**Background**

A builder of inspection cells for car plants needs a floor-standing six-axis industrial robot arm. It carries a laser line sensor round body parts. In other stations the same arm handles tools. Offers are compared on price, but a stopped line costs more than a small saving: this is a middle-priced product.

**Goals**

- Payload 50 kg at the tool flange, its centre of mass up to 200 mm ahead of the flange and 150 mm off its axis.
- Reach 2,050 mm, from the base's turning axis to the wrist centre.
- Speeds from base to flange: 175, 175, 175, 250, 250 and 355°/s.
- Travel: base a full circle, shoulder 180°, elbow 240°, hand bend ±110°, both wrist rolls ±320°.
- Repeatability ±0.1 mm.
- After a power cut the arm holds its pose and still knows its position.
- The sensor's leads follow all axes without being unclipped.
- 1,500 arms a year.

**Constraints**

- Tool flange to ISO 9409-1-100-6-M8.
- Sensor: 1.1 kg, 24 V, 8 W; four M6 threads at 36 × 32 mm; three M12 plugs for power, Ethernet and trigger.
- Six tool signals, 24 V at 1 A and two air lines must reach the elbow.
- Supply 200 V three-phase, mean draw 2.5 kW. The control cabinet stands apart.
- Dust and coolant mist: IP54.
- It stands on a concrete floor, within 1.8 × 1.8 m.
- The arm, without its floor fixings, weighs at most 700 kg and is lifted from one hook.
- The maker has machining, gear cutting, sheet-metal, welding and assembly shops. Foundries, forges, plastics moulders and formers, heat treaters, electronics assemblers and drive makers supply it.

The designer's answer:

**1. The load that sizes the arm**

The worst pose is straight out and level. The payload's centre then lies up to 2.30 m from the shoulder axis: 490 N × 2.30 m = 1,127 N m. I estimate the arm beyond the shoulder at 238 kg, centred 0.8 m out, which adds 1,868 N m. The shoulder must hold about 3,000 N m before it accelerates anything.

At the wrist, the payload's lever is √(375² + 150²) = 404 mm, so bend and roll each hold 198 N m. The last axis holds 490 × 0.15 = 74 N m.

**2. A plain serial arm**

The shoulder sits 150 mm ahead of the base axis. The lower arm is 870 mm long. The forearm runs 1,016 mm forward on a line 170 mm above the elbow axis. Straight out, that gives 150 + 870 + √(1,016² + 170²) = 2,050 mm.

A parallel link would let the elbow motor sit on the turret. Its dead centres lie 180° apart, though, and the elbow needs 240°. The elbow therefore carries its own drive.

**3. Wrist motors behind the elbow**

The elbow holds 490 × 1.43 = 701 N m of payload, plus about 390 N m for an estimated 53 kg of forearm, wrist and leads: 1,091 N m. With the J5 and J6 motors at the wrist, 4.6 kg each, elbow and shoulder would each hold 9.2 × 9.81 × 0.97 = 88 N m more, less some 30 N m saved on long shafts. That takes over half of the shoulder's margin of 3,096 − 3,000 = 96 N m, and motor cables would have to cross the forearm's roll. So all three wrist motors sit on the gear case at the elbow, and two shafts carry the J5 and J6 motion forward.

**4. Six drives**

Output torques allow 80% efficiency in the reducer and 98% a mesh, and are capped at what the reducer bears.

| Axis | Total ratio | Motor rpm at full speed | Holds, N m | Rated / peak, N m |
|---|---|---|---|---|
| J1 | 130 | 3,793 of 4,000 | – | 2,548 / 6,370 |
| J2 | 129 | 3,763 of 4,000 | 3,000 | 3,096 / 7,740 |
| J3 | 131 | 3,813 of 4,000 | 1,091 | 1,176 / 2,940 |
| J4 | 109 | 4,559 of 5,000 | 198 | 343 / 1,029 |
| J5 | 109 | 4,545 of 5,000 | 198 | 335 / 1,006 |
| J6 | 79 | 4,683 of 5,000 | 74 | 234 / 612 |

J4 to J6 show payload alone. J1 holds no weight; its peak torque turns an estimated 700 kg m², motor included, up to speed in 0.34 s.

The forearm hangs on the J4 reducer's crossed-roller bearing. Payload gives 490 × 1.19 = 583 N m there, and about 840 with the forearm's own weight, against 3,300 allowed. The moment ratings of the other five reducers' main bearings must be confirmed with their maker.

**5. Backlash ahead of the reducer**

J1 and J3 need open centres for cables, so their motors stand beside the axis and drive through spur gears. Those gears come before the reducer. J1's mesh has 0.08 mm of play at 134 mm radius. Divided by the reducer's 33, that is 0.08 / 134 / 33 × 2,050 = 0.04 mm at the wrist; after the reducer it would be 1.2 mm. J2 needs no open centre, so its motor drives the reducer directly.

**6. Two shafts inside the forearm**

The J5 drive is a tube with a 20 mm bore, and the 16 mm J6 shaft runs inside it. Mitre gears turn both motions at the wrist. With all wrist axes moving, the J6 shaft reaches about 4,400 rpm. Held only at its ends, 845 mm apart, it would whirl near 2,700 rpm. A needle bearing at 388 mm from the wrist centre cuts the longest span to 506 mm and lifts that to about 7,500 rpm, if the tube round it stays stiff.

**7. Iron below, aluminium above**

Turret and lower arm are ductile iron, as each start and stop reverses their load. An aluminium lower arm of the same section would bend about 2.4 times as far. The base is cast iron. From the elbow outward all five castings are A356-T6, because mass there loads both J2 and J3.

The forearm's neck is 82 mm outside and about 67 inside. It carries some 360 N m, so 360,000 / 30,000 mm³ = 12 MPa at rest. Sand-cast A356-T6 endures about 60 MPa in fatigue; hard stops and the notches at the neck's ends must still be worked out against that.

Fifteen M12 screws at 119 mm radius join the lower arm to its reducer. At 70 kN each and 0.15 friction they hold 18.7 kN m, against a 7.74 kN m peak. Six M16 screws add to that.

**8. A stop that allows a full circle**

A fixed 24 mm lug meeting the 36 mm post at 216 mm radius would cost about 16° of travel. The stop dog therefore hangs on a pivot and swings 45° either way before it bears on the turret, so J1 stops just past half a turn each way.

**9. Cables through the joints**

The harness rises through a 70 mm bore in J1, passes J2 in a side duct and an 84 mm sleeve, climbs the hollow lower arm and crosses J3 through a 52 mm bore. J1 twists it 180° over 260 mm, or 692° a metre; J3 twists it 500° a metre. Jacketed multicore cable would not stand that, so I use loose fine-stranded wires and single screened pairs, specified for at least 740° a metre. That is only 7% above J1's twist, so a twist test must prove their life before release.

Four D cells keep the encoders' counts. A 100 Ω resistor limits the inrush from fresh cells to 6.2 V / 100 Ω = 62 mA, under a 100 mA fuse.

**10. The sensor's leads**

Leads through the wrist would have to share its centre with the two shafts. They run outside in a conduit instead. A carriage on the elbow's rail gives out up to 410 mm, and a spring draws the slack back. Its 4.5 mm wire, 71.5 mm mean diameter and 19 coils give 0.52 N/mm: 38 N at rest and 250 N fully drawn. The conduit ends on the J6 reducer's case, so J6 winds only a 620 mm loop of thin leads.

**11. Floor and lifting**

Bolted straight to concrete at the base's 372 mm pitch, J2's peak would pull 7,740 / 0.372 / 2 = 10.4 kN on each anchor. A 1,500 × 1,600 × 25 mm plate with anchors 1,160 mm apart cuts that to 3.3 kN. With the arm turned toward a corner, the worst case, one anchor takes 7,740 / 2 × √(1 / 1.16² + 1 / 1.26²) = 4.5 kN, against 13.2 kN without the plate. The anchors' depth must be worked out for that load and the buyer's concrete.

The arm is specified at 560 kg, and its sensor and conduit at 10. I size its lifting eyes for 605 kg, with only two opposite slings taut at 45°: 605 / 2 / cos 45° = 428 kg. An M12 eye takes 240 kg at that angle and an M16 takes 500, so there are four M16 eyes. The floor plate is never lifted with the arm.

**12. Making**

- Eight main castings: sand cast round cores, mostly with 1° of draft or more and 3 mm of stock on machined faces. Cores form the cable ways and gear rooms.
- Three large covers: vacuum formed from 3 mm ABS, which needs only a one-sided mould at this volume. Clearance holes let them grow with heat.
- Twelve spur gears: 16MnCr5, hobbed, case-hardened, then ground on flanks and seats.
- Wrist shafts: 42CrMo4, turned, with ground seats, and hardened tracks where seals and the J6 shaft's middle needle bearing run.
- Plates and brackets: laser cut, bent where needed, with threads made in jigs.
- Stop dog: investment-cast 42CrMo4, for its anchor shape.
- Carriage: milled acetal, which slides on the zinc-plated rail.
- Gaskets: die cut.
- Bought: motors with brakes and absolute encoders, reducers, mitre gears, bearings, seals, connectors and sensor.

**13. Assembly and service**

1. Turn the turret over. Fit the J1 reducer, pipe and base; the stop post goes in first, as the turret covers it.
2. Bolt this to the floor plate; add the stop dog and J1 motor.
3. Fit the J2 reducer, motor and lower arm.
4. Build the elbow aside and bolt it on, then the gear case with its motors, and the forearm.
5. Build the wrist on the bench, shim its mitre gears, and slide both splined shafts into their gears.
6. Lay and plug the harness, then close the covers.
7. Unbolt the base from the plate for transport. On site, bolt it to the anchored plate again and add the sensor and conduit.

Witness lines across all six axes restore zero if the cells run down. The tool flange's line meets one on the J6 reducer's case, whose front shows 7.5 mm round the flange; without that mate, J6 would have to be set with a gauge. Grease baths have inlet and outlet plugs. Steel bushes under the screws of turret hood, duct cover and motor lid set their foam gaskets' squeeze, from 3 to 2 mm.

**14. Check against the brief**

- Payload: to be tested. On estimated masses, J2 holds full stretch with about 97% of its rated torque, and J3 with 93% before the elbow unit's own overhang is added. Both sums must be redone with weighed parts before release; past its rating, J2 needs a larger motor and reducer, and J3 a larger reducer. Motor heat in that pose and five main bearings are to be confirmed.
- Reach: met, 2,050 mm.
- Speeds: to be tested under load. No motor passes its top speed; the fastest reaches about 4,770 of 5,000 rpm with all wrist axes moving. But lifting at full stretch and full speed takes 3,000 N m × 3.05 rad/s / 0.8 = 11.4 kW from the J2 motor, which is rated 4.5 kW, so it can only be a short overload. J3's motor must likewise give 4.2 kW and is rated 2.7. Their makers' torque curves must allow this for the length of a lift, at J2 29 N m at 3,763 rpm, or stronger motors are needed.
- Travel: met. Base ±180°, shoulder 210° before the elbow meets the floor, elbow 270°, bend ±125°, rolls ±360°.
- Repeatability: to be tested.
- Position after a power cut: kept by the cells, but for how long isn't shown; that must be worked out from the encoders' back-up current. Pose: to be tested; the J2 motor's spring-applied brake must hold up to 3,000 / 129 = 23 N m.
- Sensor leads: missed near some ends of travel. With J4 near −360° and the hand raised 60° or more, I estimate conduit bends of 35 to 60 mm, which is too tight. At the far ends of J2 and J3 it bends on about 60 mm, and at those of J6 the leads bend on about 25 mm. Steady work should stay clear of these ends. Before any arm is released with the sensor, the conduit's free spans and the J6 loop must be made longer and tried on an arm, as more slack also swings wider. With the sensor on, the controller holds each axis to the travel that the brief asks: J1 ±180°, J2 from 70° behind upright to 110° ahead of it, J3 from 65° below square to the lower arm to 175° above it, J5 ±110°, J4 and J6 ±320°.
- Flange, sensor and elbow services: met, with six M8 threads on 100 mm round a 63 mm pilot; four M6 screws at 36 × 32 mm and three M12 plugs; and six signals, 24 V at 1 A and two air lines at the elbow.
- Supply: 200 V met; 2.5 kW mean to be tested. The cabinet stands apart, joined by three plugged cables.
- IP54: to be tested.
- Floor area: met, 1.5 × 1.6 m.
- Mass: met, 570 kg specified with sensor and conduit; the first arm is to be weighed.
- Lifting from one hook: missed until a safe pose and slings are worked out. The centre of mass lies above the eyes, so the arm must be folded to a set pose and its slings must draw together toward the hook, or it could topple. With J1 at zero, the turret hood reaches about 290 mm to the right, over the front eye at 250 mm, so that eye's sling would press on it. The duct cover reaches about 280 mm to the left, over the other front eye, and that sling would press on it too. Before any arm is released, that pose and the slings' lengths must be fixed and proven by a trial lift, with the centre of mass well inside the slings and none of them pressing on a plastic cover.
- Volume: the processes suit it; the suppliers' capacity is to be confirmed.
- Price: not costed.

The model doesn't have these changes yet: it still has the shorter conduit spans and J6 loop, and lacks the set lifting pose and the slings' lengths.

design.py (build123d, millimetres) builds the pieces and their assembly, and ends with product, the parts list, where each made piece names the folder of its shop programs. Its other words: bodies: what moves as one, the first standing still; joins: how the copies of a body hold; joints: a tree, each at 0 in the pose drawn; stops: copies that meet at the end of a range; couples: gears, screws, belts and cables; springs: their two ends; order: each copy with the way it comes from, and how far; show: about six seconds of the product at work; stands: false if it is held, hung or bolted down; mounted: what a wall, door or bench holds; yearly: how many are made in a year; spec: the ratings, loads, sizes and flows of such a product; drives: what moves each axis; tools: tool points with their payload; harnesses: wires and cables with their ends, holds and runs, cut to length. Part 1 of 5:

FILE: design.py
"""Six-axis industrial arm, 50 kg at 2050 mm, on its floor plate, with a line sensor and a spring-return conduit.

Each casting is drawn in the frame of its link: x forward, y to the robot's left, z up with the lower arm upright.
"""

import math
from collections import defaultdict
from functools import partial
from typing import NamedTuple

from build123d import *


# ---------------------------------------------------------------- kinds of feature

PITCH = {3: 0.5, 4: 0.7, 5: 0.8, 6: 1, 8: 1.25, 10: 1.5, 12: 1.75, 16: 2, 20: 2.5}  # ISO 261 coarse
CLEARANCE = {3: 3.4, 4: 4.5, 5: 5.5, 6: 6.6, 8: 9, 10: 11, 12: 13.5, 16: 17.5, 20: 24}  # ISO 273
HEAD = {3: 5.5, 4: 7, 5: 8.5, 6: 10, 8: 13, 10: 16, 12: 18, 16: 24, 20: 30}  # ISO 4762
WASHER_D, WASHER = 16, 1.6  # ISO 7089 M8, 300 HV, under the heads that bear on aluminium castings
DOWELS = {8: (10, 6), 12: (16, 12)}  # ISO 2338: the length pressed in, and that standing out


class Bore(NamedTuple):
    """A round seat that goes depth under its plane, and clears what stands over the plane."""
    name: str
    plane: Plane
    d: float
    depth: float
    cored: float = 0
    fit: bool = False
    over: float = 0
    at: tuple = ((0, 0),)


class Land(NamedTuple):
    """A flat that is milled down to its plane, within its corners."""
    name: str
    plane: Plane
    corners: list
    over: float = 4


class Holes(NamedTuple):
    """A pattern of drilled, tapped or reamed holes; a tap's drill may run on to the depth "drilled", and its pitch may be "fine"."""
    name: str
    plane: Plane
    at: list
    d: float
    depth: float
    kind: str = "drill"
    drilled: float = 0
    fine: float = 0

    @property
    def pitch(self):
        return self.fine or PITCH[self.d]


class Groove(NamedTuple):
    """A ring-shaped groove under its plane: in a face for an O-ring, or in the wall of a bore for a circlip."""
    name: str
    plane: Plane
    inner: float
    d: float
    depth: float
    undercut: bool = False


class Mark(NamedTuple):
    """A witness line, from its plane's origin on a rim inward along -x."""
    name: str
    plane: Plane
    length: float = 8
    depth: float = 1


class Bolts(NamedTuple):
    """A bolted joint: its face, with z toward the heads. On it lie a gasket's gap, the grip and a washer; dowels at "pins" clock it.
    Cap screws are of class 12.9, and all are set with thread locker; in aluminium, M8 is drawn to 22 kN and M6 to 12."""
    face: Plane
    at: list
    size: int
    grip: float
    length: int
    head: str = "cap"
    gap: float = 0
    washer: float = 0
    pins: list = ()
    pin: int = 8

    @property
    def seat(self):
        return self.face.offset(self.gap)

    @property
    def rise(self):
        return self.gap + self.grip + self.washer

    def tapped(self, name, depth=None, drilled=0, face=None):
        holes = [Holes(name, face or self.face, self.at, self.size, depth or math.ceil(self.length - self.rise + 1.5 * PITCH[self.size]), "tap", drilled)]
        return holes + [Holes("dowel", face or self.face, self.pins, self.pin, DOWELS[self.pin][0], "ream")] * bool(self.pins)

    def pinned(self, face, name="dowel"):
        """The dowels' holes in the clamped piece."""
        return [Holes(name, Plane(face.origin, face.x_dir, -face.z_dir), flip(self.pins), self.pin, DOWELS[self.pin][1] + 1, "ream")] * bool(self.pins)

    def cleared(self, name, thick=None, face=Plane.XY):
        """The holes of the clamped piece, counterbored where it is thicker than the grip."""
        holes = [Holes(name, face.offset(self.grip), self.at, CLEARANCE[self.size], self.grip), *self.pinned(face)]
        return [Bore(name + " seats", face.offset(thick), (WASHER_D if self.washer else HEAD[self.size]) + 1.5, thick - self.grip, at=self.at), *holes] if thick else holes


class Gear(NamedTuple):
    module: float
    teeth: int
    z0: float
    z1: float

    @property
    def pitch(self):
        return self.module * self.teeth / 2

    @property
    def tip(self):
        return self.pitch + self.module


class Key(NamedTuple):
    """DIN 6885 A, with the depths of its seat in the shaft and its way in the hub."""
    width: int
    height: int
    length: int
    seat: float
    way: float


class Motor(NamedTuple):
    """An AC servo motor. Its flange face is z = 0, and its shaft points to -z."""
    name: str
    sold_as: str
    kg: float
    frame: float
    flange: float
    pilot: float
    circle: float
    screw: int
    shaft: float
    shoulder: float
    reach: float
    key: Key
    end_screw: int
    stator: float
    brake: float
    encoder: float
    plug: int


def top(z, x=0, y=0):
    return Plane((x, y, z), (1, 0, 0), (0, 0, 1))


def under(z, x=0, y=0):
    return Plane((x, y, z), (1, 0, 0), (0, 0, -1))


def right(y, x=0, z=0):
    return Plane((x, y, z), (1, 0, 0), (0, -1, 0))


def left(y, x=0, z=0):
    return Plane((x, y, z), (1, 0, 0), (0, 1, 0))


def front(x, y=0, z=0):
    return Plane((x, y, z), (0, 1, 0), (1, 0, 0))


def rear(x, y=0, z=0):
    return Plane((x, y, z), (0, 1, 0), (-1, 0, 0))


def turn(plane, angle):
    return Plane(plane.origin, plane.x_dir.rotate(Axis((0, 0, 0), plane.z_dir), angle), plane.z_dir)


def seen_from(frame, plane):
    return Plane(frame.location.inverse() * plane.location)


def flip(points):
    """The same points on the plane that faces the other way."""
    return [(u, -v, *rest) for u, v, *rest in reversed(points)]


def polar(r, angle):
    return (r * math.cos(math.radians(angle)), r * math.sin(math.radians(angle)))


def circle(d, count, first=0):
    return [polar(d / 2, first + 360 * k / count) for k in range(count)]


def square(w, h=None, u=0, v=0):
    return [(u + i * w / 2, v + j * (h or w) / 2) for i, j in ((-1, -1), (1, -1), (1, 1), (-1, 1))]


def rounded(corners, radius):
    return [(u, v, radius) for u, v in corners]


def both_sides(points):
    return flip(points) + points


CENTRE = [(0, 0)]


def fine_tapped(name, plane, at, d, depth, drilled=0):
    return Holes(name, plane, at, d, depth, "tap", drilled, 1)


def zero_mark(face, r, angle, length=8):
    return Mark("zero mark", turn(face.shift_origin(face.from_local_coords(polar(r, angle))), angle), length)


def grease_port(point, facing, drilled=0):
    """M8 x 1, for a taper plug DIN 906"""
    return fine_tapped("grease port", Plane(point, z_dir=facing), CENTRE, 8, 12, drilled)

# ---------------------------------------------------------------- sizes

SHOULDER_X, SHOULDER_Z, LOWER_ARM, ELBOW_RISE, FOREARM, HAND = 150, 565, 870, 170, 1016, 175
LEAN, DROOP = -39, 62  # the lower arm from upright, and the hand below level
STOCK, DRAFT, LEAD = 3, 1, 0.5  # on castings: machining stock, draft; on seats: the lead-in chamfer
TAPER = math.tan(math.radians(DRAFT))
SLIP, BOND, PRESS, RUN = 0.04, 0.024, 0.012, 0.3  # on diameters: sliding, bonded, and a bearing's k5; the gap inside a bought unit
BACKLASH, MITRE_PLAY = 0.02, 0.08  # off each gear's teeth: in modules on the spur gears, whose flanks are ground to ISO 1328 grade 6; on the mitre gears before they are shimmed
SPLINE_PLAY, SHIM, MARK_WIDTH = 0.04, 1, 2  # off a spline's teeth; a shim pack, as drawn; a witness line
SKIN, COVER_BUSH = 3, (8, 12, 1)  # wall of the formed covers; sleeve, flange and its thickness of the bushes under their screws
FOAM, FOAM_GAP, RUBBER, RUBBER_GAP = 3, 2, 2, 1.6  # gaskets, free and fitted

KEY_10, KEY_6, KEY_5 = Key(10, 8, 28, 5, 3.3), Key(6, 6, 25, 3.5, 2.8), Key(5, 5, 16, 3, 2.3)
SHORT_KEY_5 = KEY_5._replace(length=14)  # between the bearing bore and the shims of the J5 pinion shaft
KEYS = {KEY_10: "Key 10", KEY_6: "Key 6", KEY_5: "Key 5", SHORT_KEY_5: "Short key 5"}
MAIN_MOTOR = Motor("Main motor", "AC servo motor 200 V 4.5 kW 30 N m 4000 rpm, shaft seal, 90 V brake, absolute encoder", 23, 174, 18, 114.3, 200, 12, 32, 10, 45, KEY_10, 12, 150, 192, 222, 40)
ELBOW_MOTOR = Motor("Elbow motor", "AC servo motor 200 V 2.7 kW 14 N m 4000 rpm, shaft seal, 90 V brake, absolute encoder", 12, 130, 12, 110, 145, 8, 22, 8, 44, KEY_6, 8, 120, 158, 186, 23)
WRIST_MOTOR = Motor("Wrist motor", "AC servo motor 200 V 1 kW 4 N m 5000 rpm, shaft seal, 90 V brake, absolute encoder", 4.6, 90, 12, 80, 100, 6, 16, 6, 32, KEY_5, 6, 88, 120, 145, 23)
POWER_SOCKET_ON, MAIN_SOCKET_Z = {MAIN_MOTOR: "stator", ELBOW_MOTOR: "brake", WRIST_MOTOR: "encoder"}, 105  # J1's power plug comes off under the J2 motor
PLUG_DEPTH = {40: 16, 23: 12, 12: 9}  # how far an M40, M23 and M12 plug goes on its socket
END_WASHER = {5: (18, 2), 6: (22, 2), 8: (28, 3), 12: (44, 4)}  # DIN 440 R: outside, thickness
BEARINGS = {"6818": (90, 115, 13), "6814": (70, 90, 10), "6808": (40, 52, 7), "6805": (25, 37, 7), "7007": (35, 62, 14), "7004": (20, 42, 12)}  # ISO 15
LIP_SEALS = {"J1": (80, 100, 10), "J3": (60, 75, 8), "J5": (75, 90, 8), "Forearm": (32, 52, 7), "Wrist": (42, 55, 7)}  # DIN 3760

# Floor plate and base
PLATE_X, PLATE_Y, PLATE = 1500, 1600, 25
ANCHORS = square(1160, 1260)
BASE_FRONT, BASE_REAR, BASE_SIDE, BASE_FOOT, BASE_DECK, BASE_SEAT, BASE_CEILING, BASE_WALL = 228, -307, 275, 30, 150, 175, 138, 16
BASE_PLAN = both_sides([(BASE_FRONT, 165), (192, 203), (155, 203), (155, BASE_SIDE), (-115, BASE_SIDE), (-140, 203), (-215, 203), (-215, BASE_SIDE), (-280, BASE_SIDE), (BASE_REAR - STOCK, 235)])
BASE_ROOM = both_sides([(BASE_FRONT, 150), (180, 200), (110, 200), (110, BASE_SIDE), (-112, BASE_SIDE), (-138, 200), (BASE_REAR - 4, 215)])
FOOT_PLAN = both_sides([(BASE_FRONT + 3, 245), (200, BASE_SIDE + 3), (-240, BASE_SIDE + 3)])
BASE_BOLTS = Bolts(top(0), square(372, 478), 20, BASE_FOOT + 3, 55, "hexagon", pins=both_sides([(-150, 250)]), pin=12)
BOLT_PADS = [rounded(square(w, 76, x, side * 249), 10) for w, x in ((76, 201), (60, -177)) for side in (-1, 1)]
J1_MARK_PAD = square(48, 30, 0, -199)
EYES, EYE_SEAT, EYE_SEAT_D = both_sides([(128, 250), (-242, 250)]), 142, 60  # the seats are sunk into the deck's corners, so that the stop dog passes over the rings
EYE_THREAD, EYE_SHANK, EYE_COLLAR, EYE_RING, EYE_BORE, EYE_HEIGHT = 16, 27, 35, 63, 35, 62  # DIN 580 M16
STOP_PAD, STOP_D, STOP_HEIGHT, STOP_SUNK = top(190, -216), 36, 66, 36
STOP_BOLT = Bolts(STOP_PAD.offset(-STOP_SUNK), CENTRE, 8, 88, 100)
PANEL_SIZE, PANEL_SHEET, PANEL_WINDOW = (440, 132), 4, (384, 92)
PANEL_BOLTS = Bolts(rear(BASE_REAR, 0, 76), square(416, 114) + square(140, 114), 6, PANEL_SHEET, 14, gap=RUBBER_GAP)
PANEL_SOCKETS, PANEL_PORTS, PANEL_AIR = {"Panel": (-54, -18), "Main": (46, -18), "Arm": (152, -18)}, [(-60, 28), (-30, 28), (0, 28)], [(130, 28), (165, 28)]
FEED_THROUGH = (-22, 14)  # the two mouths of an M12 feed-through, from the face that it bears on
BATTERY_AT, BATTERY_HOLES, BATTERY_LEADS, EARTH_AT = (-136, 0), [(0, -31), (0, 31)], (-22, -34), (70, 28)
BOARD_SIZE, BOARD_HOLES, BOARD_RISE = (100, 64, 1.6), square(90, 54), 12
CONNECTORS = {"Panel": ("6B", 44, 31, "two 17-pole modules of 10 A"), "Main": ("16B", 77, 43, "three 3-pole modules of 40 A for 10 mm2 and a 6-pole one of 16 A"),
              "Arm": ("10B", 57, 40, "three 8-pole modules of 16 A")}  # EN 175301-801: size, length of the insert, diameter of the gland, contacts
SOCKET_HOLES = {kind: square(insert + 26, 32) for kind, (_, insert, *_) in CONNECTORS.items()}
SOCKET_WINDOW = {kind: (insert + 8, 35) for kind, (_, insert, *_) in CONNECTORS.items()}
CLAMP_HOLES, CLAMP_SHEET, CLAMP_WIDTH, CLAMP_FOOT, CLAMP_SHOULDER, CLAMP_HEIGHT, CLAMP_TONGUE = [(-10, 16), (10, 16)], 3, 38, 26, 36, 52, 16
CLAMP_SLOTS, TIE_SLOT, LONG_CLAMP, ELBOW_CLAMP_HEIGHT = (28, 12), (8, 4), 122, 146  # the slots count from the tip; the long plates hold the harness far out along J1 and J3
BASE_CLAMPS = [Bolts(turn(under(BASE_CEILING - 8, -140, side * 36), 90 + side * 90), CLAMP_HOLES, 6, CLAMP_SHEET, 12) for side in (-1, 1)]
LUG = 1  # thickness of an earth wire's ring terminal
BASE_EARTH = Bolts(rear(-255, -8, 102), CENTRE, 6, LUG, 12)  # it faces the panel's window

# J1, inside
TABLE_Z, TABLE_R, DECK_Z, J1_CEILING = 265, 222, 345, 310
J1_GEAR, J1_PINION = Gear(2, 134, 0, 20), Gear(2, 34, -62, -40)
J1_GEAR_Z, J1_RATIO, J1_PILOT, J1_OUTPUT, J1_SLEEVE, J1_PIPE = 284, 33, 300, 260, 132, 80
J1_MOTOR = turn(top(DECK_Z, *polar(J1_GEAR.pitch + J1_PINION.pitch, 243)), 12)
J1_CASE_BOLTS = Bolts(under(TABLE_Z), circle(336, 16, -243)[1:], 12, 68, 85, pins=[polar(168, -52)])
J1_OUTPUT_BOLTS = Bolts(under(BASE_SEAT), circle(200, 12, 15), 16, BASE_SEAT - BASE_CEILING, 60, pins=[(100, 0)])
J1_GEAR_BOLTS = Bolts(top(3), circle(116, 6), 6, 10, 20)
J1_PIPE_BOLTS = Bolts(under(BASE_SEAT), circle(102, 4, 45), 6, 8, 20)

# Turret, hood and duct
CHEEK_R, CHEEK_RIGHT, CHEEK_LEFT, TUB_WALL = 182, -12, 28, 11
CHEEK = [(SHOULDER_X, SHOULDER_Z, CHEEK_R), (-40, 320, 10), (208, 320, 10)]
CHEEK_PADS, CHEEK_PAD_HEIGHT = {104: 44, 62: 36, 20: 34, -12: 84}, 4  # round the reducer screws' ends: angle, length
HOOD_FACE = Plane((0, -271, 372), (1, 0, 0), (0, -math.sin(math.radians(50)), math.cos(math.radians(50))))
HOOD_RIM = [(-170, -11), (199, -11), (271, 130), (271, 401), (24, 401), (-235, 318), (-235, 69)]
HOOD_BOLTS = Bolts(HOOD_FACE, [(-164 + 89 * k, 0) for k in range(5)] + [(226, 66)] + [(260, 132 + 86 * k) for k in range(4)] + [(44 + 72 * k, 390) for k in range(3)] + [(-57, 363), (-140, 337), (-224, 310), (-224, 192), (-224, 74)], 6, SKIN + COVER_BUSH[2], 14, "button", FOAM_GAP)
TUB = [((0, 0, 326), (0, -0.02, -1)), ((0, -272, 0), (0, -1, 0)), ((-224, 0, 0), (-1, 0, 0)), ((-224, -224, 0), (-48, -58, 0)), ((260, 0, 0), (1, 0, 0)), ((260, 0, 474), (3, 0, -2)), ((26, -20, 0), (-52, 249, 0)), ((0, -1, 0), (0, 1, 0)), ((0, 0, 720), (0, 0, 1))]
HOOD = [((0, -290, 412), (0, -1, 0.08)), ((0, 0, 664), (0, 0, 1)), ((15, -290, 412), (-0.27, -1, 0.08)), ((22, -30, 664), (-0.28, -0.04, 1)), ((-211, -200, 457), (-1, -0.04, 0.035)), ((247, -100, 576), (1, -0.04, 0.035)),
        ((0, -263, 382), (0, -0.69, -0.72)), ((184, -263, 382), (0.89, -0.34, -0.31)), ((0, 0, 0), (0, 1, 0)), ((0, 0, 340), (0, 0, -1))]
J2_MOTOR = turn(right(-40, SHOULDER_X, SHOULDER_Z), -90)
TURRET_CLAMP = Bolts(turn(top(DECK_Z, 48, -80), -90), CLAMP_HOLES, 6, CLAMP_SHEET, 12)
TUB_PORTS = Plane((-223, -72, 470), (249, 52, 0), (-52, 249, 0))
TUB_PORTS_AT, TUB_PLUGS_AT = [(30, 28 * k) for k in (-1, 0, 1)], [(91, -48), (91, 36)]
DUCT_Y, DUCT_SHEET, DUCT_HEIGHT, DUCT_RIM = 211, 8, 58, 15
DUCT = [(SHOULDER_X, SHOULDER_Z, 72), (-106, 388, 34), (-106, 356, 34), (-25, 356, 34)]
DUCT_END, DUCT_WINDOW = square(128, 82, -70, 366), square(62, 54, -66, 368)
DUCT_POCKET = rounded(flip(square(76, 68, -66, 368)), 10)  # the gasket lies in it, so that the plate bears on iron
DUCT_EYE, EYE_PRESS, ARM_MOUTH = 92, 0.08, 202  # the sleeve that leads the harness into the lower arm, its press fit, and the face that its V-ring runs on
DUCT_BOLTS = Bolts(left(DUCT_Y), flip(square(92, 40, -66, 372)), 6, DUCT_SHEET, 20, pins=flip([(-114, 372), (-18, 372)]))
DUCT_COVER_BOLTS = Bolts(left(DUCT_Y + DUCT_SHEET), flip([(182, 621), (193, 517), (103, 436), (28, 368), (-80, 329.5), (-132.5, 380), (-10, 508), (85, 593)]), 6, SKIN + COVER_BUSH[2], 12, "button", FOAM_GAP)
DUCT_CLAMP = Bolts(turn(left(DUCT_Y + DUCT_SHEET, 20, 430), -42), CLAMP_HOLES, 6, CLAMP_SHEET, 10)
DUCT_EARTH = Bolts(turn(left(DUCT_Y + DUCT_SHEET, 52, 508), -42), CENTRE, 6, LUG, 8)  # on a spot that is left bare
TURRET_PORTS = [grease_port((*polar(203, 155), 300), polar(1, 155), 60)] + [grease_port((SHOULDER_X + x, CHEEK_RIGHT, SHOULDER_Z + z), (0, -1, 0)) for x, z in ((0, 135), (135, 0))]
BUMPER, REAR_BUMPER = Plane((241, 36, 349), (1, 0, -1), (1, 0.03, 1)), Plane((-64, 40, 558), (1, 0, 0), (0, TAPER, 1))  # the lower arm's lug meets them just past each end of J2
BUMPER_BRACKET = [(-94, 570), (-94, 527), (-51, 438), (-26, 438), (-26, 570)]
BUMPER_D, BUMPER_HEIGHT = 44, 20
DOG_PIVOT, DOG_THICK, DOG_SWING = front(206, 0, 297), 24, 45  # the post swings the dog against a flank of its pocket, which stops J1 just past half a turn
DOG_HUB, DOG_PLAY, DOG_DROP, DOG_EDGE, DOG_WEB = 24, 0.5, 86, 4, (-80, -44)  # the dog's sizes count from its pivot
DOG_BACK, DOG_BODY, DOG_BODY_TOP = 30, (30, 38), -29  # its body and arms pass outside the post, which meets its stem
DOG_SPAN, DOG_ARM, DOG_NOSE_D, DOG_NOSE, DOG_NOSE_Z = 130, 24, 16, 88, -72
DOG_SCREWS = Bolts(top(DOG_ARM - DOG_DROP, DOG_BACK + DOG_BODY[0] / 2), both_sides([(0, (DOG_SPAN - DOG_BODY[0]) / 2)]), 8, 0, 16)  # they shut two equipment holes
DOG_BRACKET, DOG_BRACKET_SIDE = [(178, 262), (234, 262), (234, 274), (202, 328), (178, 328)], 66
DOG_POCKET = [(u, v + DOG_THICK / 2 / math.sin(math.radians(DOG_SWING))) for u, v in CENTRE + [polar(92, side * DOG_SWING - 90) for side in (-1, 1)]]
OUTRIGGER_BOLTS = Bolts(top(414), [(-112, 130), (-112, 180)], 8, 6, 16)
OUTRIGGER_HOLDER = (-213, 305)
OUTRIGGER = [(-95, 112), (-95, 198), (-190, 198), (-190, 352), (-236, 352), (-236, 150), (-198, 112)]

# J2, inside
J2_RATIO, J2_PILOT, J2_OUTPUT, J2_FACE = 129, 292, 264, 80
J2_CASE_BOLTS = Bolts(left(CHEEK_LEFT, SHOULDER_X, SHOULDER_Z), circle(320, 18, 20), 10, 10, 30, pins=[(0, 160)])
CHEEK_PAD_HOLES = [J2_CASE_BOLTS.at[k] for k in (0, 12, 14, 16, 17)]  # the tapped holes that run on through the cheek's pads
J2_GROUPS = (-30, 90, 210)
J2_OUTER_BOLTS = Bolts(left(J2_FACE), [polar(119, group + 12 * k) for group in J2_GROUPS for k in range(-2, 3)], 12, 17, 35, pins=[polar(119, 30)])
J2_OUTLET = polar(104, 41)  # spent grease leaves through the carrier and the lower arm's hub
J2_INNER_BOLTS = Bolts(left(J2_FACE), [polar(97, group + 8 * k) for group in J2_GROUPS for k in (-1, 1)], 16, 17, 40)

# Lower arm. Rows: height, rear, front, inner side, outer side
HUB_R, HUB_IN, HUB_FLOOR, HUB_OUT, ARM_PARTING, HEAD_R, HEAD_IN, ARM_OUT, ARM_WALL = 162, 52, 98, 140, 134, 126, 115, 207, 10
SHANK = [(40, -150, 150, 60, 203), (125, -122, 138, 64, 203), (210, -97, 121, 75, 203), (300, -81, 110, 90, 203), (390, -74, 106, 104, 203), (480, -72, 105, 114, 203), (570, -72, 105, 117, 203), (660, -75, 107, 117, 203), (750, -95, 117, 117, 203), (840, -116, 119, 117, 203)]
ARM_LID = [(0, LOWER_ARM, 120), (-62, 745, 16), (80, 745, 16)]
ARM_LID_BOLTS = Bolts(left(ARM_OUT), flip([(x, LOWER_ARM + z) for x, z in (polar(110, -15 + 42 * k) for k in range(6))] + [(-62, 742), (80, 742)]), 6, 6, 16, "button", RUBBER_GAP)
ARM_OPENING = [(0, LOWER_ARM, 98), (-34, 762, 14), (52, 762, 14)]
ARM_HORN = [(92, 600), (137, 690), (135, 703), (114, 739), (92, 750)]
ARM_CLAMP = Bolts(turn(left(138, 20, 776), -90), CLAMP_HOLES, 6, CLAMP_SHEET, 12)
ARM_EARTH = Bolts(left(138, -10, 762), CENTRE, 6, LUG, 12)
NECK_COVER, NECK_SHEET, ARM_SPARE_HOLES = flip(square(96, 108, 0, 186)), 2, flip([(30, 306), (50, 306)])
NECK_WINDOW = flip(square(56, 68, 0, 186))  # a hand leads the harness up from the hub here
NECK_BOLTS = Bolts(left(ARM_MOUTH), flip(square(78, 90, 0, 186)), 5, NECK_SHEET, 12, "button", RUBBER_GAP)
STRAP_SIZE, STRAP_HOLES = (150, 36), [(62, 0), (86, 0)]
STRAP_BOLTS = [Bolts(left(y, -12, z), STRAP_HOLES, 6, 8, length) for y, z, length in ((ARM_OUT, 268, 20), (ARM_OUT + ARM_LID_BOLTS.rise, 778, 14))]

# J3, inside
J3_GEAR, J3_PINION = Gear(1.5, 106, 0, 14), Gear(1.5, 30, -45, -29)
J3_GEAR_Y, J3_RATIO, J3_PILOT, J3_OUTPUT, J3_SLEEVE, J3_PIPE, J3_SEAT, J3_FACE, J3_CEILING = 39, 37, 210, 180, 110, 60, 88, 122, 22
J3_MOTOR = right(-5, *polar(J3_GEAR.pitch + J3_PINION.pitch, 172))
J3_CASE_BOLTS = Bolts(left(J3_SEAT), circle(234, 14, 8), 10, 11, 35, pins=[polar(117, 21)])
J3_OUTPUT_BOLTS = Bolts(left(J3_FACE, 0, LOWER_ARM), circle(140, 9, 30), 12, 16, 35, pins=[polar(70, 50)])
J3_GEAR_BOLTS = Bolts(top(3), circle(94, 6), 5, 5, 16)
J3_PIPE_BOLTS = Bolts(left(J3_FACE, 0, LOWER_ARM), circle(80, 4, 6), 6, 6, 16)
J3_PORTS = [grease_port((133.5, 36, 0), (1, 0, 0), 50)]

# Elbow housing and its covers
ELBOW_R, ELBOW_RIGHT, ELBOW_LEFT, ELBOW_TOP, ELBOW_FRONT, ELBOW_LID_Y, ELBOW_WALL, LIP, LIP_GAP = 134, -128, 108, 292, 135, -205, 9, 22, 1
ELBOW_SPLIT = Plane((108, 0, ELBOW_TOP), (0, -1, 0), (-math.sin(math.radians(38)), 0, math.cos(math.radians(38))))
ELBOW_BODY = [((0, 0, ELBOW_TOP), (0, 0, 1)), ((0, ELBOW_RIGHT, 0), (0, -1, 0)), ((0, ELBOW_LEFT, 0), (0, 1, 0)), ((170, 0, 0), (1, 0, 0)), ((-112, 0, 0), (-1, 0.02, 0)), ((0, 0, 40), (0, 0.02, -1))]
ELBOW_SIDES = [Plane(ELBOW_SPLIT.origin + (0, y, 0), ELBOW_SPLIT.y_dir, Vector(0, side, 0) + ELBOW_SPLIT.z_dir * 0.05) for side, y in ((-1, ELBOW_RIGHT), (1, ELBOW_LEFT))]
ELBOW_HOOD = [((0, 0, ELBOW_TOP), (0, 0, 1)), *((side.origin, side.z_dir) for side in ELBOW_SIDES), ((-52, 0, ELBOW_TOP), (-0.6, 0, 0.8)), ((-104, 0, 0), (-1, 0, 0)),
              ((-98, ELBOW_LEFT, 255), (-0.5, 0.8, -0.3)), ((-98, ELBOW_RIGHT, 255), (-0.5, -0.8, -0.3)), ((170, 0, 0), (1, 0, 0)), ((0, 0, 80), (0, 0, -1))]
HUMP = [((0, -194, 112), (0, -0.9, 0.43)), ((-12, -150, 108), (0.85, -0.02, 0.53)), ((-128, -150, 112), (-0.98, -0.02, 0.21)), ((-87, -95, 141), (0.5, 0.8, 0.39)), ((0, 0, 218), (0, 0, 1)), ((0, 0, 76), (0, 0, -1))]
HUMP_SCREWS = Bolts(Plane(HUMP[0][0], (1, 0, 0), HUMP[0][1]).offset(-1), [(-108, 20), (-74, 58)], 5, 0, 8, "button")  # they shut two equipment holes
ELBOW_RIBS, ELBOW_RIB_HOLES = (116, 200), (38, 102)
ELBOW_HOOD_BOLTS = [Bolts(side.offset(-SKIN - LIP_GAP), [(u, v) for u in (-50, -105, -160)], 5, SKIN + 2 * LIP_GAP, 12, "button") for side, v in zip(ELBOW_SIDES, (11, -11))]
MOTOR_LID = [(104, -74, 14), (106, 31, 14), (-36, 117, 40), (-122, 117, 40), (-203, 60, 24), (-186, -66, 50), (-90, -100, 60)]
MOTOR_LID_BOLTS = Bolts(right(ELBOW_LID_Y), [(93, -64), (95, 25), (28, 66), (-40, 105), (-118, 105), (-190, 54), (-172, -56), (-88, -88), (3, -76)], 6, SKIN + COVER_BUSH[2], 16, "button", FOAM_GAP)
TOOL_SOCKET = Plane((ELBOW_FRONT, -160, -6), (0, 0, 1), (1, 0, 0))
AIR_PORTS = [(-62, -30), (-92, -30)]
ELBOW_CLAMP = Bolts(turn(right(-5, 30, 0), -90), CLAMP_HOLES, 6, CLAMP_SHEET, 12)

# Gear case of the wrist drives; y and z count from the J4 axis
CASE_PLATE = [(-128, -124), (70, -124), (106, -72), (106, 112), (80, 138), (-102, 138), (-128, 112)]
CASE_BLOCK = [(-113, -88, 8), (-17, -88, 8), (49, -70, 8), (74, -30, 8), (94, 14, 8), (94, 109, 8), (-94, 109, 8), (-113, 6, 8)]
CASE_BOLTS = Bolts(front(ELBOW_FRONT), [(-112, 85), (-117, 36), (-100, -106), (-25, -112), (50, -106), (80, -84), (55, 125), (-55, 125)], 8, 12, 30, washer=WASHER)
CASE_DOWELS = [(-113, 56), (0, 125)]
CASE_REAR, CASE_FLOOR, CASE_PLATE_X, CASE_FRONT, WRIST_CENTRES = 110, 127, 155, 206, 78
CASE_SHOULDER = 118  # the J6 gear's 6805 lies on it
CASE_RELIEF_D, CASE_RELIEF_X = 34, 114  # clears the J6 gear's hub and the inner ring of its 6805
WRIST_GEARS = {"J4": Gear(1.5, 66, 0, 14), "J5": Gear(1.5, 60, 0, 12), "J6": Gear(1.5, 54, 0, 12)}
WRIST_PINIONS = {"J4": Gear(1.5, 38, -67, -53), "J5": Gear(1.5, 44, -49, -37), "J6": Gear(1.5, 50, -33, -21)}
WRIST_MOTORS_AT = {"J4": polar(WRIST_CENTRES, 212), "J5": polar(WRIST_CENTRES, 127), "J6": polar(WRIST_CENTRES, 53)}
J4_RATIO, J4_PILOT, J4_OUTPUT, J4_SLEEVE, J4_FACE = 63, 140, 156, 78, 272
J4_CASE_BOLTS = Bolts(front(CASE_FRONT), circle(180, 12, 15), 8, 39, 55, pins=[(0, -90)])
SUNK, PILOT_CORE = defaultdict(int, J1=16, J4=9), 66  # of a pinion's end screw; the wrist motors' pilots as cast
J4_GEAR_BOLTS = Bolts(top(3), circle(66, 6), 5, 5, 16)
CASE_PORTS = [grease_port((170, *polar(102, 12)), (0, *polar(1, 12)), 42)]
# J3's stop: a lug on the gear case, whose buffers meet the lower arm's horn and its back just past each end of the range
J3_LUG, J3_LUG_Y = [(ELBOW_FRONT - STOCK, -74), (186, -53), (178, -22), (ELBOW_FRONT - STOCK, -6)], 160
J3_PAD, J3_BUMPER = Plane((163, 136, -60), (0, 1, 0), (21, 0, -54)), rear(ELBOW_FRONT, 136, -30)

# Forearm and wrist body
FOREARM_START, FOREARM_COLLAR, FOREARM_END, FOREARM_R, WRIST_FLANGE_R, NECK_R, BARREL_R, BARREL_SIDE = 254, 308, 856, 61, 59, 39, 50, 46
J4_OUTPUT_BOLTS = Bolts(front(J4_FACE), circle(142, 12, 15), 8, FOREARM_COLLAR - J4_FACE, 50, washer=WASHER, pins=[(0, 71)])
WRIST_JOINT, FOREARM_SPIGOT = FOREARM_END - FOREARM, BEARINGS["7007"][1] - 0.15
WRIST_RING, TRUNNION_RING = (70, 1.5), (63, 1.5)  # O-rings
WRIST_POCKETS, POCKET_D = circle(140, 4, 45), 63  # back-faced between the forearm's ribs
WRIST_BOLTS = Bolts(rear(WRIST_JOINT), circle(100, 4, 34) + circle(100, 4, 56), 8, 26, 45, washer=WASHER, pins=[(0, 50)])  # driven with a ball-end bit, which leans 10 degrees to pass the tube
J5_BEVEL, J6_BEVEL = Gear(2, 26, 8, 54), Gear(1.5, 24, 8, 33)  # face width and mounting distance
J5_BEVEL_PINION = J5_BEVEL._replace(z1=68)  # its long hub has the key behind the J6 shaft's bearings
PINION_SHOULDER, NUT_PITCH, NUT_D, NUT_WIDTH = J5_BEVEL_PINION.z1 + SHIM, 1.5, 52, 9  # lock nut KMK 7, which clamps the inner rings of the 7007 pair
CARTRIDGE_FRONT, CARTRIDGE_REAR, TUBE_REAR, ROD_REAR = PINION_SHOULDER + NUT_WIDTH + 3, WRIST_JOINT + 6, 149, 116
PINION_SHAFT_D, PINION_WAY, NECK_CORE = 41.9, 56, 53  # a 7007 asks for abutments of 41 or more on the shaft and 56 or less in the housing
STEADY_AT, STEADY_SIZE, TUBE_SOCKET, TUBE_PRESS = 380, (22, 16), 30, 0.04  # the steady bearing lies at the floor of the socket that the drive tube is pressed into, which bears 250 N m
SPIGOT_END, SEAL_WAY = FOREARM + CARTRIDGE_REAR - SHIM, 48
FOREARM_SEALS = {name: Bore("seal seat", face, LIP_SEALS[name][1], 10, SEAL_WAY, fit=True) for name, face in (("Forearm", rear(J4_FACE)), ("Wrist", front(SPIGOT_END)))}  # they keep both baths out of the forearm

# Swing housing and hand
RING_R, FORK, RING_SIDE, SIDE_FLOOR, SIDE_FACE, SWING_FRONT = 90, 49, -96, 78, 104, 108
SIDE_GEAR, IDLER_GEAR = Gear(2, 42, 7, 22), Gear(2, 38, 7, 22)
PAIR_START, PAIR_END = 49, 73  # a bevel shaft's two bearings, back to back; its gear's end screw preloads them
CIRCLIP_D, CIRCLIP_THICK, CIRCLIP_GROOVE = 44.5, 1.75, 1.85  # DIN 472, for a bore of 42
IDLER_X = SIDE_GEAR.pitch + IDLER_GEAR.pitch
SIDE_CASE = both_sides([(132, 22, 14), (104, 52, 14), (20, 59, 30), (-34, 59, 20), (-60, 24, 20)])
SIDE_BOLTS = Bolts(left(SIDE_FACE), both_sides([(124, 19), (46, 48), (-30, 49)]) + [(-54, 0)], 5, 6, 16)
J5_RATIO, J5_PILOT, J5_SPIGOT, J6_RATIO, J6_PILOT, J6_OUTPUT, J6_FACE, TRUNNION_SPIGOT = 80, 128, 64, 81, 60, 100, 160, 44
J6_CASE_D, J6_CASE_LENGTH = 140, 47
J5_CASE_BOLTS = Bolts(right(RING_SIDE), circle(146, 8, 22.5), 8, 10, 30, pins=[(73, 0)])
J5_OUTPUT_BOLTS = Bolts(right(-BARREL_SIDE), circle(82, 12, 180)[1:], 8, 47, 65, pins=[(-41, 0)])
TRUNNION_BOLTS = Bolts(left(BARREL_SIDE), circle(56, 4, 45), 5, 26, 35)
J6_CASE_BOLTS = Bolts(front(SWING_FRONT), circle(124, 4, 30) + circle(124, 4, 60), 6, 32, 45, pins=[(0, 62)])
J6_OUTPUT_BOLTS = Bolts(front(J6_FACE), circle(82, 6, 15), 8, 6, 20, pins=[polar(41, 48)])
WRIST_PORTS = [grease_port((98, -75, 0), (0, -1, 0), 55)]
FLANGE_D, FLANGE_PILOT, FLANGE_HOLES, FLANGE_DOWEL = 125, 63, circle(100, 6, 30), [polar(50, 300)]  # ISO 9409-1-100-6-M8

# Sensor and conduit
BRACKET_SHEET, BRACKET_BEND, BRACKET_WIDTH, BRACKET_STEM, BRACKET_TIP, BRACKET_KINK = 8, 12, 60, 110, 76, 35
BRACKET_BOLTS = Bolts(front(HAND), FLANGE_HOLES[3:], 8, BRACKET_SHEET, 20, pins=FLANGE_DOWEL)
BRACKET_FOOT = [(-56, -16), (-56, -36), (-20, -63), (20, -63), (56, -36), (56, -16)]
SENSOR = [(0, 0), (0, -100), (46, -100), (64, -125), (100, -125), (138, -40), (86, 0)]
SENSOR_WIDTH, SENSOR_HOLES = 64, square(36, 32, 44)
CONDUIT_D, HOLDER_RISE, GUIDE_RISE, GUIDE_WIDTH, GUIDE_D, COLLAR_D = 53, 42, 54, 46, 100, 82
HOLDER_BOLTS = Bolts(Plane.XY, [(-35, 0), (35, 0)], 6, 49, 55)
RAIL_Z, RAIL_SIZE, RAIL_X, CLAMP_X, GUIDE_X = 330, (598, 102, 6), 110, -152, 383
POST_SIZE, POST_X = (35, 60, 39), 178
POST_BOLTS = Bolts(top(RAIL_Z - 6 - POST_SIZE[2] - ELBOW_RISE, POST_X), [(0, -18), (0, 18)], 8, POST_SIZE[2] + 12, 65, "button")
SADDLE_BOLTS = Bolts(under(RAIL_Z), square(50, 56, 100), 6, 6, 12)
SPRING_WIRE, SPRING_D, SPRING_COILS, SPRING_FREE, COLLAR, RETURN_TRAVEL = 4.5, 76, 19, 625, 24, 410
J5_DRAW = 300  # of the carriage, with the hand raised
SPRING_SUNK, SPRING_CUP = 31, SPRING_D + 1  # its seats in clamp and guide
SPRING_FITTED = GUIDE_X - CLAMP_X - GUIDE_WIDTH + 2 * SPRING_SUNK
GUIDE_BOLTS = HOLDER_BOLTS._replace(at=[(side * 43, -SPRING_SUNK / 2) for side in (-1, 1)])
CARRIAGE_LENGTH, CARRIAGE_WIDTH, CARRIAGE_DECK = GUIDE_WIDTH + COLLAR, 115, 12.5  # it reaches as far under the rail's top as its deck stands over it
CARRIAGE_MOUTH, CARRIAGE_RELIEF, CARRIAGE_PLAY = 86, (56, 5.5), 0.4  # its lips pass the saddle, and its relief the post's screws
CARRIAGE_BOLTS = Bolts(top(CARRIAGE_DECK), both_sides([(-SPRING_SUNK / 2, 36)]), 6, 49, 60)
CARRIAGE_ENDS = (CLAMP_X - GUIDE_WIDTH / 2 - HEAD[6] / 2, CLAMP_X + GUIDE_WIDTH / 2 + COLLAR + RETURN_TRAVEL + HEAD[6] / 2)
CARRIAGE_STOPS = Bolts(top(RAIL_SIZE[2]), [(x, y) for x in CARRIAGE_ENDS for _, y in CARRIAGE_BOLTS.at], 6, 0, 6)  # their heads end its travel
RING_D, RING_THICK, RING_X, ROD_ANGLE, ROD_FOOT, ROD_D, ROD_LENGTH = 166, 15, 144, 23, 94, 20, 64
RING_SCREW, WEAR_RING_D, WEAR_RING_WIDTH = 90, 72, 42
ROD_STUD, ROD_RELIEF = 14, (7.8, 3)
BLOCK_SIZE, BLOCK_REACH, BLOCK_TURN = (84, 72, 30), 40, 18  # the block is turned on its rod until the holder faces the conduit


# ---------------------------------------------------------------- ways of modelling

def outline(corners, radius=0, inset=0):
    """A polygon with rounded corners; a third number on a corner is its own radius."""
    with BuildSketch() as sketch:
        Polygon(*[c[:2] for c in moved_in(corners, inset)], align=None)
        for u, v, *own in moved_in(corners, inset):
            if r := (max(own[0] - inset, 2) if own else radius):
                fillet(sketch.vertices().sort_by_distance((u, v, 0))[0], r)
    return sketch.sketch


def moved_in(corners, inset):
    """A polygon's corners, anticlockwise, with each side moved inward."""
    if sum(a[0] * b[1] - a[1] * b[0] for a, b in zip(corners, corners[1:] + corners[:1])) < 0:
        corners = corners[::-1]
    points, moved = [Vector(c[:2]) for c in corners], []
    for k, corner in enumerate(corners):
        a, b = ((q - p).normalized().rotate(Axis.Z, 90) for p, q in ((points[k - 1], points[k]), (points[k], points[(k + 1) % len(points)])))
        point = points[k] + (a + b) * (inset / (1 + a.dot(b)))
        moved.append((point.X, point.Y, *corner[2:]))
    return moved


def belt(circles, inset=0):
    """The outline that a belt takes round circles (u, v, radius), listed anticlockwise."""
    spans = []
    for (u0, v0, r0), (u1, v1, r1) in zip(circles, circles[1:] + circles[:1]):
        run = Vector(u1 - u0, v1 - v0)
        out = run.normalized().rotate(Axis.Z, -math.degrees(math.acos((r0 - r1) / run.length)))
        spans.append((Vector(u0, v0) + out * (r0 - inset), Vector(u1, v1) + out * (r1 - inset)))
    with BuildSketch() as sketch:
        with BuildLine():
            for (start, end), (onward, _) in zip(spans, spans[1:] + spans[:1]):
                Line(start, end)
                TangentArc(end, onward, tangent=end - start)
        make_face()
    return sketch.sketch


def slab(plane, sketch, height, draft=0, edge=0):
    """A sketch raised from a plane, with draft, and its far edge rounded."""
    with BuildPart() as part:
        with BuildSketch(plane):
            add(sketch)
        extrude(amount=height, taper=draft)
        if edge:
            fillet(part.faces().sort_by(Axis(plane.origin, plane.z_dir))[-1].edges(), edge)
    return part.part


def drawn(parting, sketch, up, down, edges=(0, 0)):
    """A sketch raised from a casting's parting into both halves of the mould, with draft."""
    return slab(parting, sketch, up, DRAFT, edges[0]) + mirror(slab(parting, sketch, down, DRAFT, edges[1]), parting, mode=Mode.PRIVATE)


def turned(profile, plane=Plane.XY):
    """A profile (radius, z) revolved about a plane's normal; a third number chamfers that corner."""
    with BuildPart() as part:
        with BuildSketch(Plane(plane.origin, plane.x_dir, -plane.y_dir)):
            Polygon(*chamfered(profile), align=None)
        revolve(axis=Axis(plane.origin, plane.z_dir))
    return part.part


def chamfered(profile):
    points = []
    for k, (r, z, *size) in enumerate(profile):
        for other in (profile[k - 1], profile[(k + 1) % len(profile)]) if size else ():
            share = size[0] / math.dist((r, z), other[:2])
            points.append((r + (other[0] - r) * share, z + (other[1] - z) * share))
        points += [] if size else [(r, z)]
    return points


def boss(plane, d, height, draft=0, edge=0):
    with BuildPart() as part:
        add(turned([(0, 0), (d / 2, 0), (d / 2 - height * math.tan(math.radians(draft)), height), (0, height)], plane))
        if edge:
            fillet(part.edges().filter_by(GeomType.CIRCLE).sort_by(Axis(plane.origin, plane.z_dir))[-1], edge)
    return part.part


def tube(bore, d, z0, z1):
    return [(bore / 2, z0), (d / 2, z0), (d / 2, z1), (bore / 2, z1)]


def faceted(facets, inset=0, blend=0):
    """The body behind its facets, each a point and the way it faces."""
    with BuildPart() as part:
        Box(2000, 2000, 2000)
        for point, way in facets:
            split(bisect_by=Plane(point, z_dir=way).offset(-inset), keep=Keep.BOTTOM)
        if blend:
            fillet(part.edges(), blend)
    return part.part


def below(shape, plane):
    with BuildPart() as part:
        add(shape)
        split(bisect_by=plane, keep=Keep.BOTTOM)
    return part.part


def above(shape, plane):
    return below(shape, Plane(plane.origin, z_dir=-plane.z_dir))


def machine(features):
    """Cuts lands, grooves, bores and holes from the part that is being built."""
    for f in features:
        if isinstance(f, Land):
            add(slab(f.plane, outline(f.corners), f.over), mode=Mode.SUBTRACT)
            continue
        if isinstance(f, Mark):
            add(slab(f.plane.offset(-f.depth), outline(square(f.length + 4, MARK_WIDTH, 2 - f.length / 2), 0.95), f.depth + 2), mode=Mode.SUBTRACT)
            continue
        if isinstance(f, Groove):
            add(turned(tube(f.inner, f.d, -f.depth, 0), f.plane), mode=Mode.SUBTRACT)
            continue
        r = f.d / 2
        if isinstance(f, Bore):
            mouth = [(r, -LEAD), (r + LEAD, 0), (0, 0)] if f.fit else [(r, f.over), (0, f.over)]
            cutter = turned([(0, -f.depth), (r, -f.depth), *mouth])
        else:
            run_on = [(0, -f.drilled), (r - f.pitch / 2, -f.drilled), (r - f.pitch / 2, -f.depth)] if f.drilled else [(0, -f.depth)]
            cutter = turned([*run_on, (r, -f.depth), (r, 0), (0, 0)])
        with Locations(f.plane), Locations(*f.at):
            add(cutter, mode=Mode.SUBTRACT)


def tooth_half_angle(module, teeth, r, backlash):
    """Half the angle that a 20 degree involute tooth takes at radius r."""
    involute, pressure, pitch = lambda a: math.tan(a) - a, math.radians(20), module * teeth / 2
    return math.degrees((math.pi * module / 2 - backlash) / (2 * pitch) + involute(pressure) - involute(math.acos(min(1, pitch * math.cos(pressure) / r))))


def cut_teeth(gear, backlash):
    """Spur teeth on the part that is being built, one of them on +x."""
    root = gear.pitch - 1.25 * gear.module
    foot = max(root, gear.pitch * math.cos(math.radians(20)))
    flank = lambda r, side: polar(r, side * (180 / gear.teeth - tooth_half_angle(gear.module, gear.teeth, r, backlash)))
    with BuildSketch() as gap:
        with BuildLine():
            for side in (-1, 1):
                ThreePointArc(flank(foot, side), flank(gear.pitch, side), flank(gear.tip + 0.2, side))
                if foot > root:
                    Line(flank(root, side), flank(foot, side))
            for r in (root, gear.tip + 0.2):
                Line(flank(r, -1), flank(r, 1))
        make_face()
    with PolarLocations(0, gear.teeth, 180 / gear.teeth):
        add(slab(top(gear.z0), gap.sketch, gear.z1 - gear.z0), mode=Mode.SUBTRACT)


def spline_way(spline):
    """The corners of the broach that cuts a hub's involute spline."""
    flank = [(r, tooth_half_angle(spline.module, spline.teeth, r, -SPLINE_PLAY)) for r in (spline.pitch + share * spline.module for share in (-1.1, -0.4, 0.3, 1.2))]
    return [polar(r, 360 * k / spline.teeth + angle) for k in range(spline.teeth) for r, angle in both_sides(flank[::-1])]


def cut_keyway(bore, key, z0, z1):
    add(slab(top(z0), outline(square(bore / 2 + key.way, key.width, (bore / 2 + key.way) / 2)), z1 - z0), mode=Mode.SUBTRACT)

def key_floor(d, key, z):
    """The floor of a key's seat on the +x side of a shaft."""
    return Plane((d / 2 - key.seat, 0, z), (0, 0, 1), (1, 0, 0))


def cut_keyseat(d, key, z):
    with Locations(key_floor(d, key, z)):
        add(make_key(key), mode=Mode.SUBTRACT)


def ring_groove(bore, cord, face):
    """The face groove of an O-ring, which it squeezes by a fifth."""
    return Groove("O-ring groove", face, bore - 0.4 * cord, bore + 2.4 * cord, 0.8 * cord)


def circlip_groove(bearing_face):
    return Groove("circlip groove", bearing_face.offset(CIRCLIP_GROOVE), BEARINGS["7004"][1] - 1, CIRCLIP_D, CIRCLIP_GROOVE, undercut=True)


def bush_holes(bolts):
    """Wide enough for a plastic cover to grow with heat."""
    return [Holes("screws", top(SKIN), bolts.at, COVER_BUSH[0] + 1, SKIN)]


def motor_bolts(motor, seat):
    return Bolts(seat, circle(motor.circle, 4, 45), motor.screw, motor.flange, {12: 35, 8: 25, 6: 22}[motor.screw])


def motor_seat(name, motor, seat, cored):
    return [Bore(name + " pilot", seat, motor.pilot, 7, cored, fit=True), *motor_bolts(motor, seat).tapped(name + " screws")]


def clamp_pad(bolts, height):
    return slab(bolts.face.offset(STOCK - height), outline(square(CLAMP_WIDTH, 22, 0, 15), 5), height)


def clamp_seat(bolts, name="clamp plate"):
    return [Land(name + " pad", bolts.face, square(CLAMP_WIDTH + 2, 24, 0, 15)), *bolts.tapped(name + " screws")]


# ---------------------------------------------------------------- castings: a skin, the room that the cores leave, and the machining

def base_skin():
    with BuildPart() as part:
        add(slab(top(-STOCK), outline(BASE_PLAN, 12), BASE_DECK, DRAFT, 6))
        add(slab(top(-STOCK), outline(FOOT_PLAN, 14), BASE_FOOT + STOCK + 2, DRAFT, 3))
        fillet(part.edges(Select.NEW), 6)
        add(turned([(0, 140), (222, 140), (222, 150), (196, 172), (154, 174), (150, BASE_SEAT + 5 + STOCK), (0, BASE_SEAT + 5 + STOCK)]))
        fillet(part.edges(Select.NEW), 2)
        with BuildSketch(top(140)):  # the swell over the side walls
            add(outline(square(150, 2 * BASE_SIDE - 8, -35), 8))
        with BuildSketch(top(166)):
            add(outline(square(70, 2 * BASE_SIDE - 16, -70), 8))
        loft()
        add(slab(top(140), outline(square(124, 150, -240), 24), STOP_PAD.origin.Z - 140 + STOCK, 14))
        fillet(part.edges(Select.NEW), 2)
        add(slab(PANEL_BOLTS.face.offset(-20), outline(square(*PANEL_SIZE), 8), 20 + STOCK))
        add(slab(top(145), outline(J1_MARK_PAD, 5), BASE_SEAT + 5 + STOCK - 145, 3))
    return part.part


def base_room():
    with BuildPart() as part:
        add(slab(top(-STOCK - 1), outline(BASE_ROOM, 14, BASE_WALL), BASE_CEILING + 1, DRAFT, 8))
        add(slab(PANEL_BOLTS.face.offset(-40), outline(square(*PANEL_WINDOW), 10), 40 + STOCK + 1))
        add(boss(top(100), 130, 90))
        for bolts in BASE_CLAMPS:
            add(clamp_pad(bolts, 12), mode=Mode.SUBTRACT)
        add(slab(BASE_EARTH.face.offset(-20), outline(square(24, 52, 0, -14), 6), 20 + STOCK), mode=Mode.SUBTRACT)
    return part.part


BASE_CUTS = [Land("sole", under(0), square(560, 570, -40)), Bore("screw seat", under(BASE_CEILING), 232, 0, 130, over=4),
             *J1_OUTPUT_BOLTS.cleared("reducer screws", face=J1_OUTPUT_BOLTS.face), *clamp_seat(BASE_CLAMPS[0]), *clamp_seat(BASE_CLAMPS[1]), Land("earth pad", BASE_EARTH.face, square(28, 26)), *BASE_EARTH.tapped("earth screw"),
             *BASE_BOLTS.pinned(BASE_BOLTS.face, "foot dowels"), Land("mark pad", top(BASE_SEAT + 5), J1_MARK_PAD), zero_mark(top(BASE_SEAT + 5), 212, 270, 28),
             Bore("crown", top(BASE_SEAT + 5), 310, 0, 130, over=4), Bore("reducer pilot", top(BASE_SEAT + 5), J1_OUTPUT, 5, 130, fit=True),
             *[Land("bolt pad", top(BASE_FOOT), pad, 3) for pad in BOLT_PADS], Holes("foot holes", under(0), BASE_BOLTS.at, CLEARANCE[20], BASE_FOOT),
             Bore("eye seats", top(EYE_SEAT), EYE_SEAT_D, 0, over=BASE_DECK - EYE_SEAT, at=EYES), Holes("eye bolts", top(EYE_SEAT), EYES, EYE_THREAD, EYE_SHANK + 2 * PITCH[EYE_THREAD], "tap"),
             Land("stop pad", STOP_PAD, square(108, 134, -24)), Bore("post seat", STOP_PAD, STOP_D, STOP_SUNK, fit=True), *STOP_BOLT.tapped("stop screw", drilled=20),
             Land("panel face", PANEL_BOLTS.face, square(490, 170)), *PANEL_BOLTS.tapped("panel screws")]


def make_base():
    with BuildPart() as part:
        add(base_skin())
        add(base_room(), mode=Mode.SUBTRACT)
        machine(BASE_CUTS)
    return part.part


def turret_skin():
    """It parts at y = 0, and is drawn along y."""
    with BuildPart() as part:
        add(turned([(0, TABLE_Z - STOCK), (TABLE_R, TABLE_Z - STOCK), (TABLE_R, 286, 3), (203, 290, 3), (198, 334, 5), (0, 341)]))
        add(drawn(right(0), belt(CHEEK), -CHEEK_RIGHT, CHEEK_LEFT + STOCK, (6, 0)))
        fillet(part.edges(Select.NEW), 8)
        add(below(faceted(TUB, blend=8), HOOD_FACE.offset(-5)))
        add(below(below(slab(right(-4), belt(CHEEK, 2), 37), front(80)), HOOD_FACE.offset(-12)))  # the web between cheek and tub
        add(below(slab(HOOD_FACE.offset(-17), outline(HOOD_RIM, 14), 17 + STOCK), right(-275.5)))  # the hood's rim, with a flat that the casting stands on
        with BuildSketch(right(-70)):  # the cable tunnel to the duct
            add(outline(square(226, 93, -27, 366), 14))
        with BuildSketch(right(DUCT_Y + STOCK)):
            add(outline(DUCT_END, 14))
        loft()
        add(slab(left(-54), outline(flip(square(44, 25, -112, 409)), 8), 251, DRAFT, 3))  # the rib that carries the outrigger
        add(drawn(right(0), outline(DOG_BRACKET, 6), DOG_BRACKET_SIDE, DOG_BRACKET_SIDE, (4, 4)))  # the sloping bracket that the stop dog hangs in
        add(boss(BUMPER, 54, 50, 4, 10), mode=Mode.SUBTRACT)  # room for the front bumper
        add(above(slab(BUMPER, belt([(0, 0, 26), (0, -40, 27)]), -55), left(0)))
        add(below(slab(left(-48), outline(flip(BUMPER_BRACKET), 7), 112, DRAFT), REAR_BUMPER))
        add(boss(top(TABLE_Z - STOCK, J1_MOTOR.origin.X, J1_MOTOR.origin.Y), 104, 76))
        for x, y, _ in (J1_MOTOR.from_local_coords(at) for at in motor_bolts(MAIN_MOTOR, J1_MOTOR).at[2:]):  # ribs under the motor's outer screws
            add(slab(right(-100), outline(square(36, 32, x, 324), 8), -y - 85, DRAFT, 4))
        for x, y in (polar(190, angle) for angle in (38, 66, -50, -85)):  # buttresses round the table
            add(slab(Plane((x, y, 280), (1, 0, 0), (0, math.copysign(0.02, y), 1)), belt([(0, 0, 23), (0, -math.copysign(30, y), 24)]), 53, 3, 4))
        for angle, length in CHEEK_PADS.items():
            add(slab(turn(right(CHEEK_RIGHT + 1, SHOULDER_X, SHOULDER_Z), angle), outline(square(26, length, 157), 8), CHEEK_PAD_HEIGHT + 1, 10))
        add(boss(right(CHEEK_LEFT + 4, SHOULDER_X, SHOULDER_Z), 286, 29, 2), mode=Mode.SUBTRACT)  # the J2 reducer's pocket
    return part.part
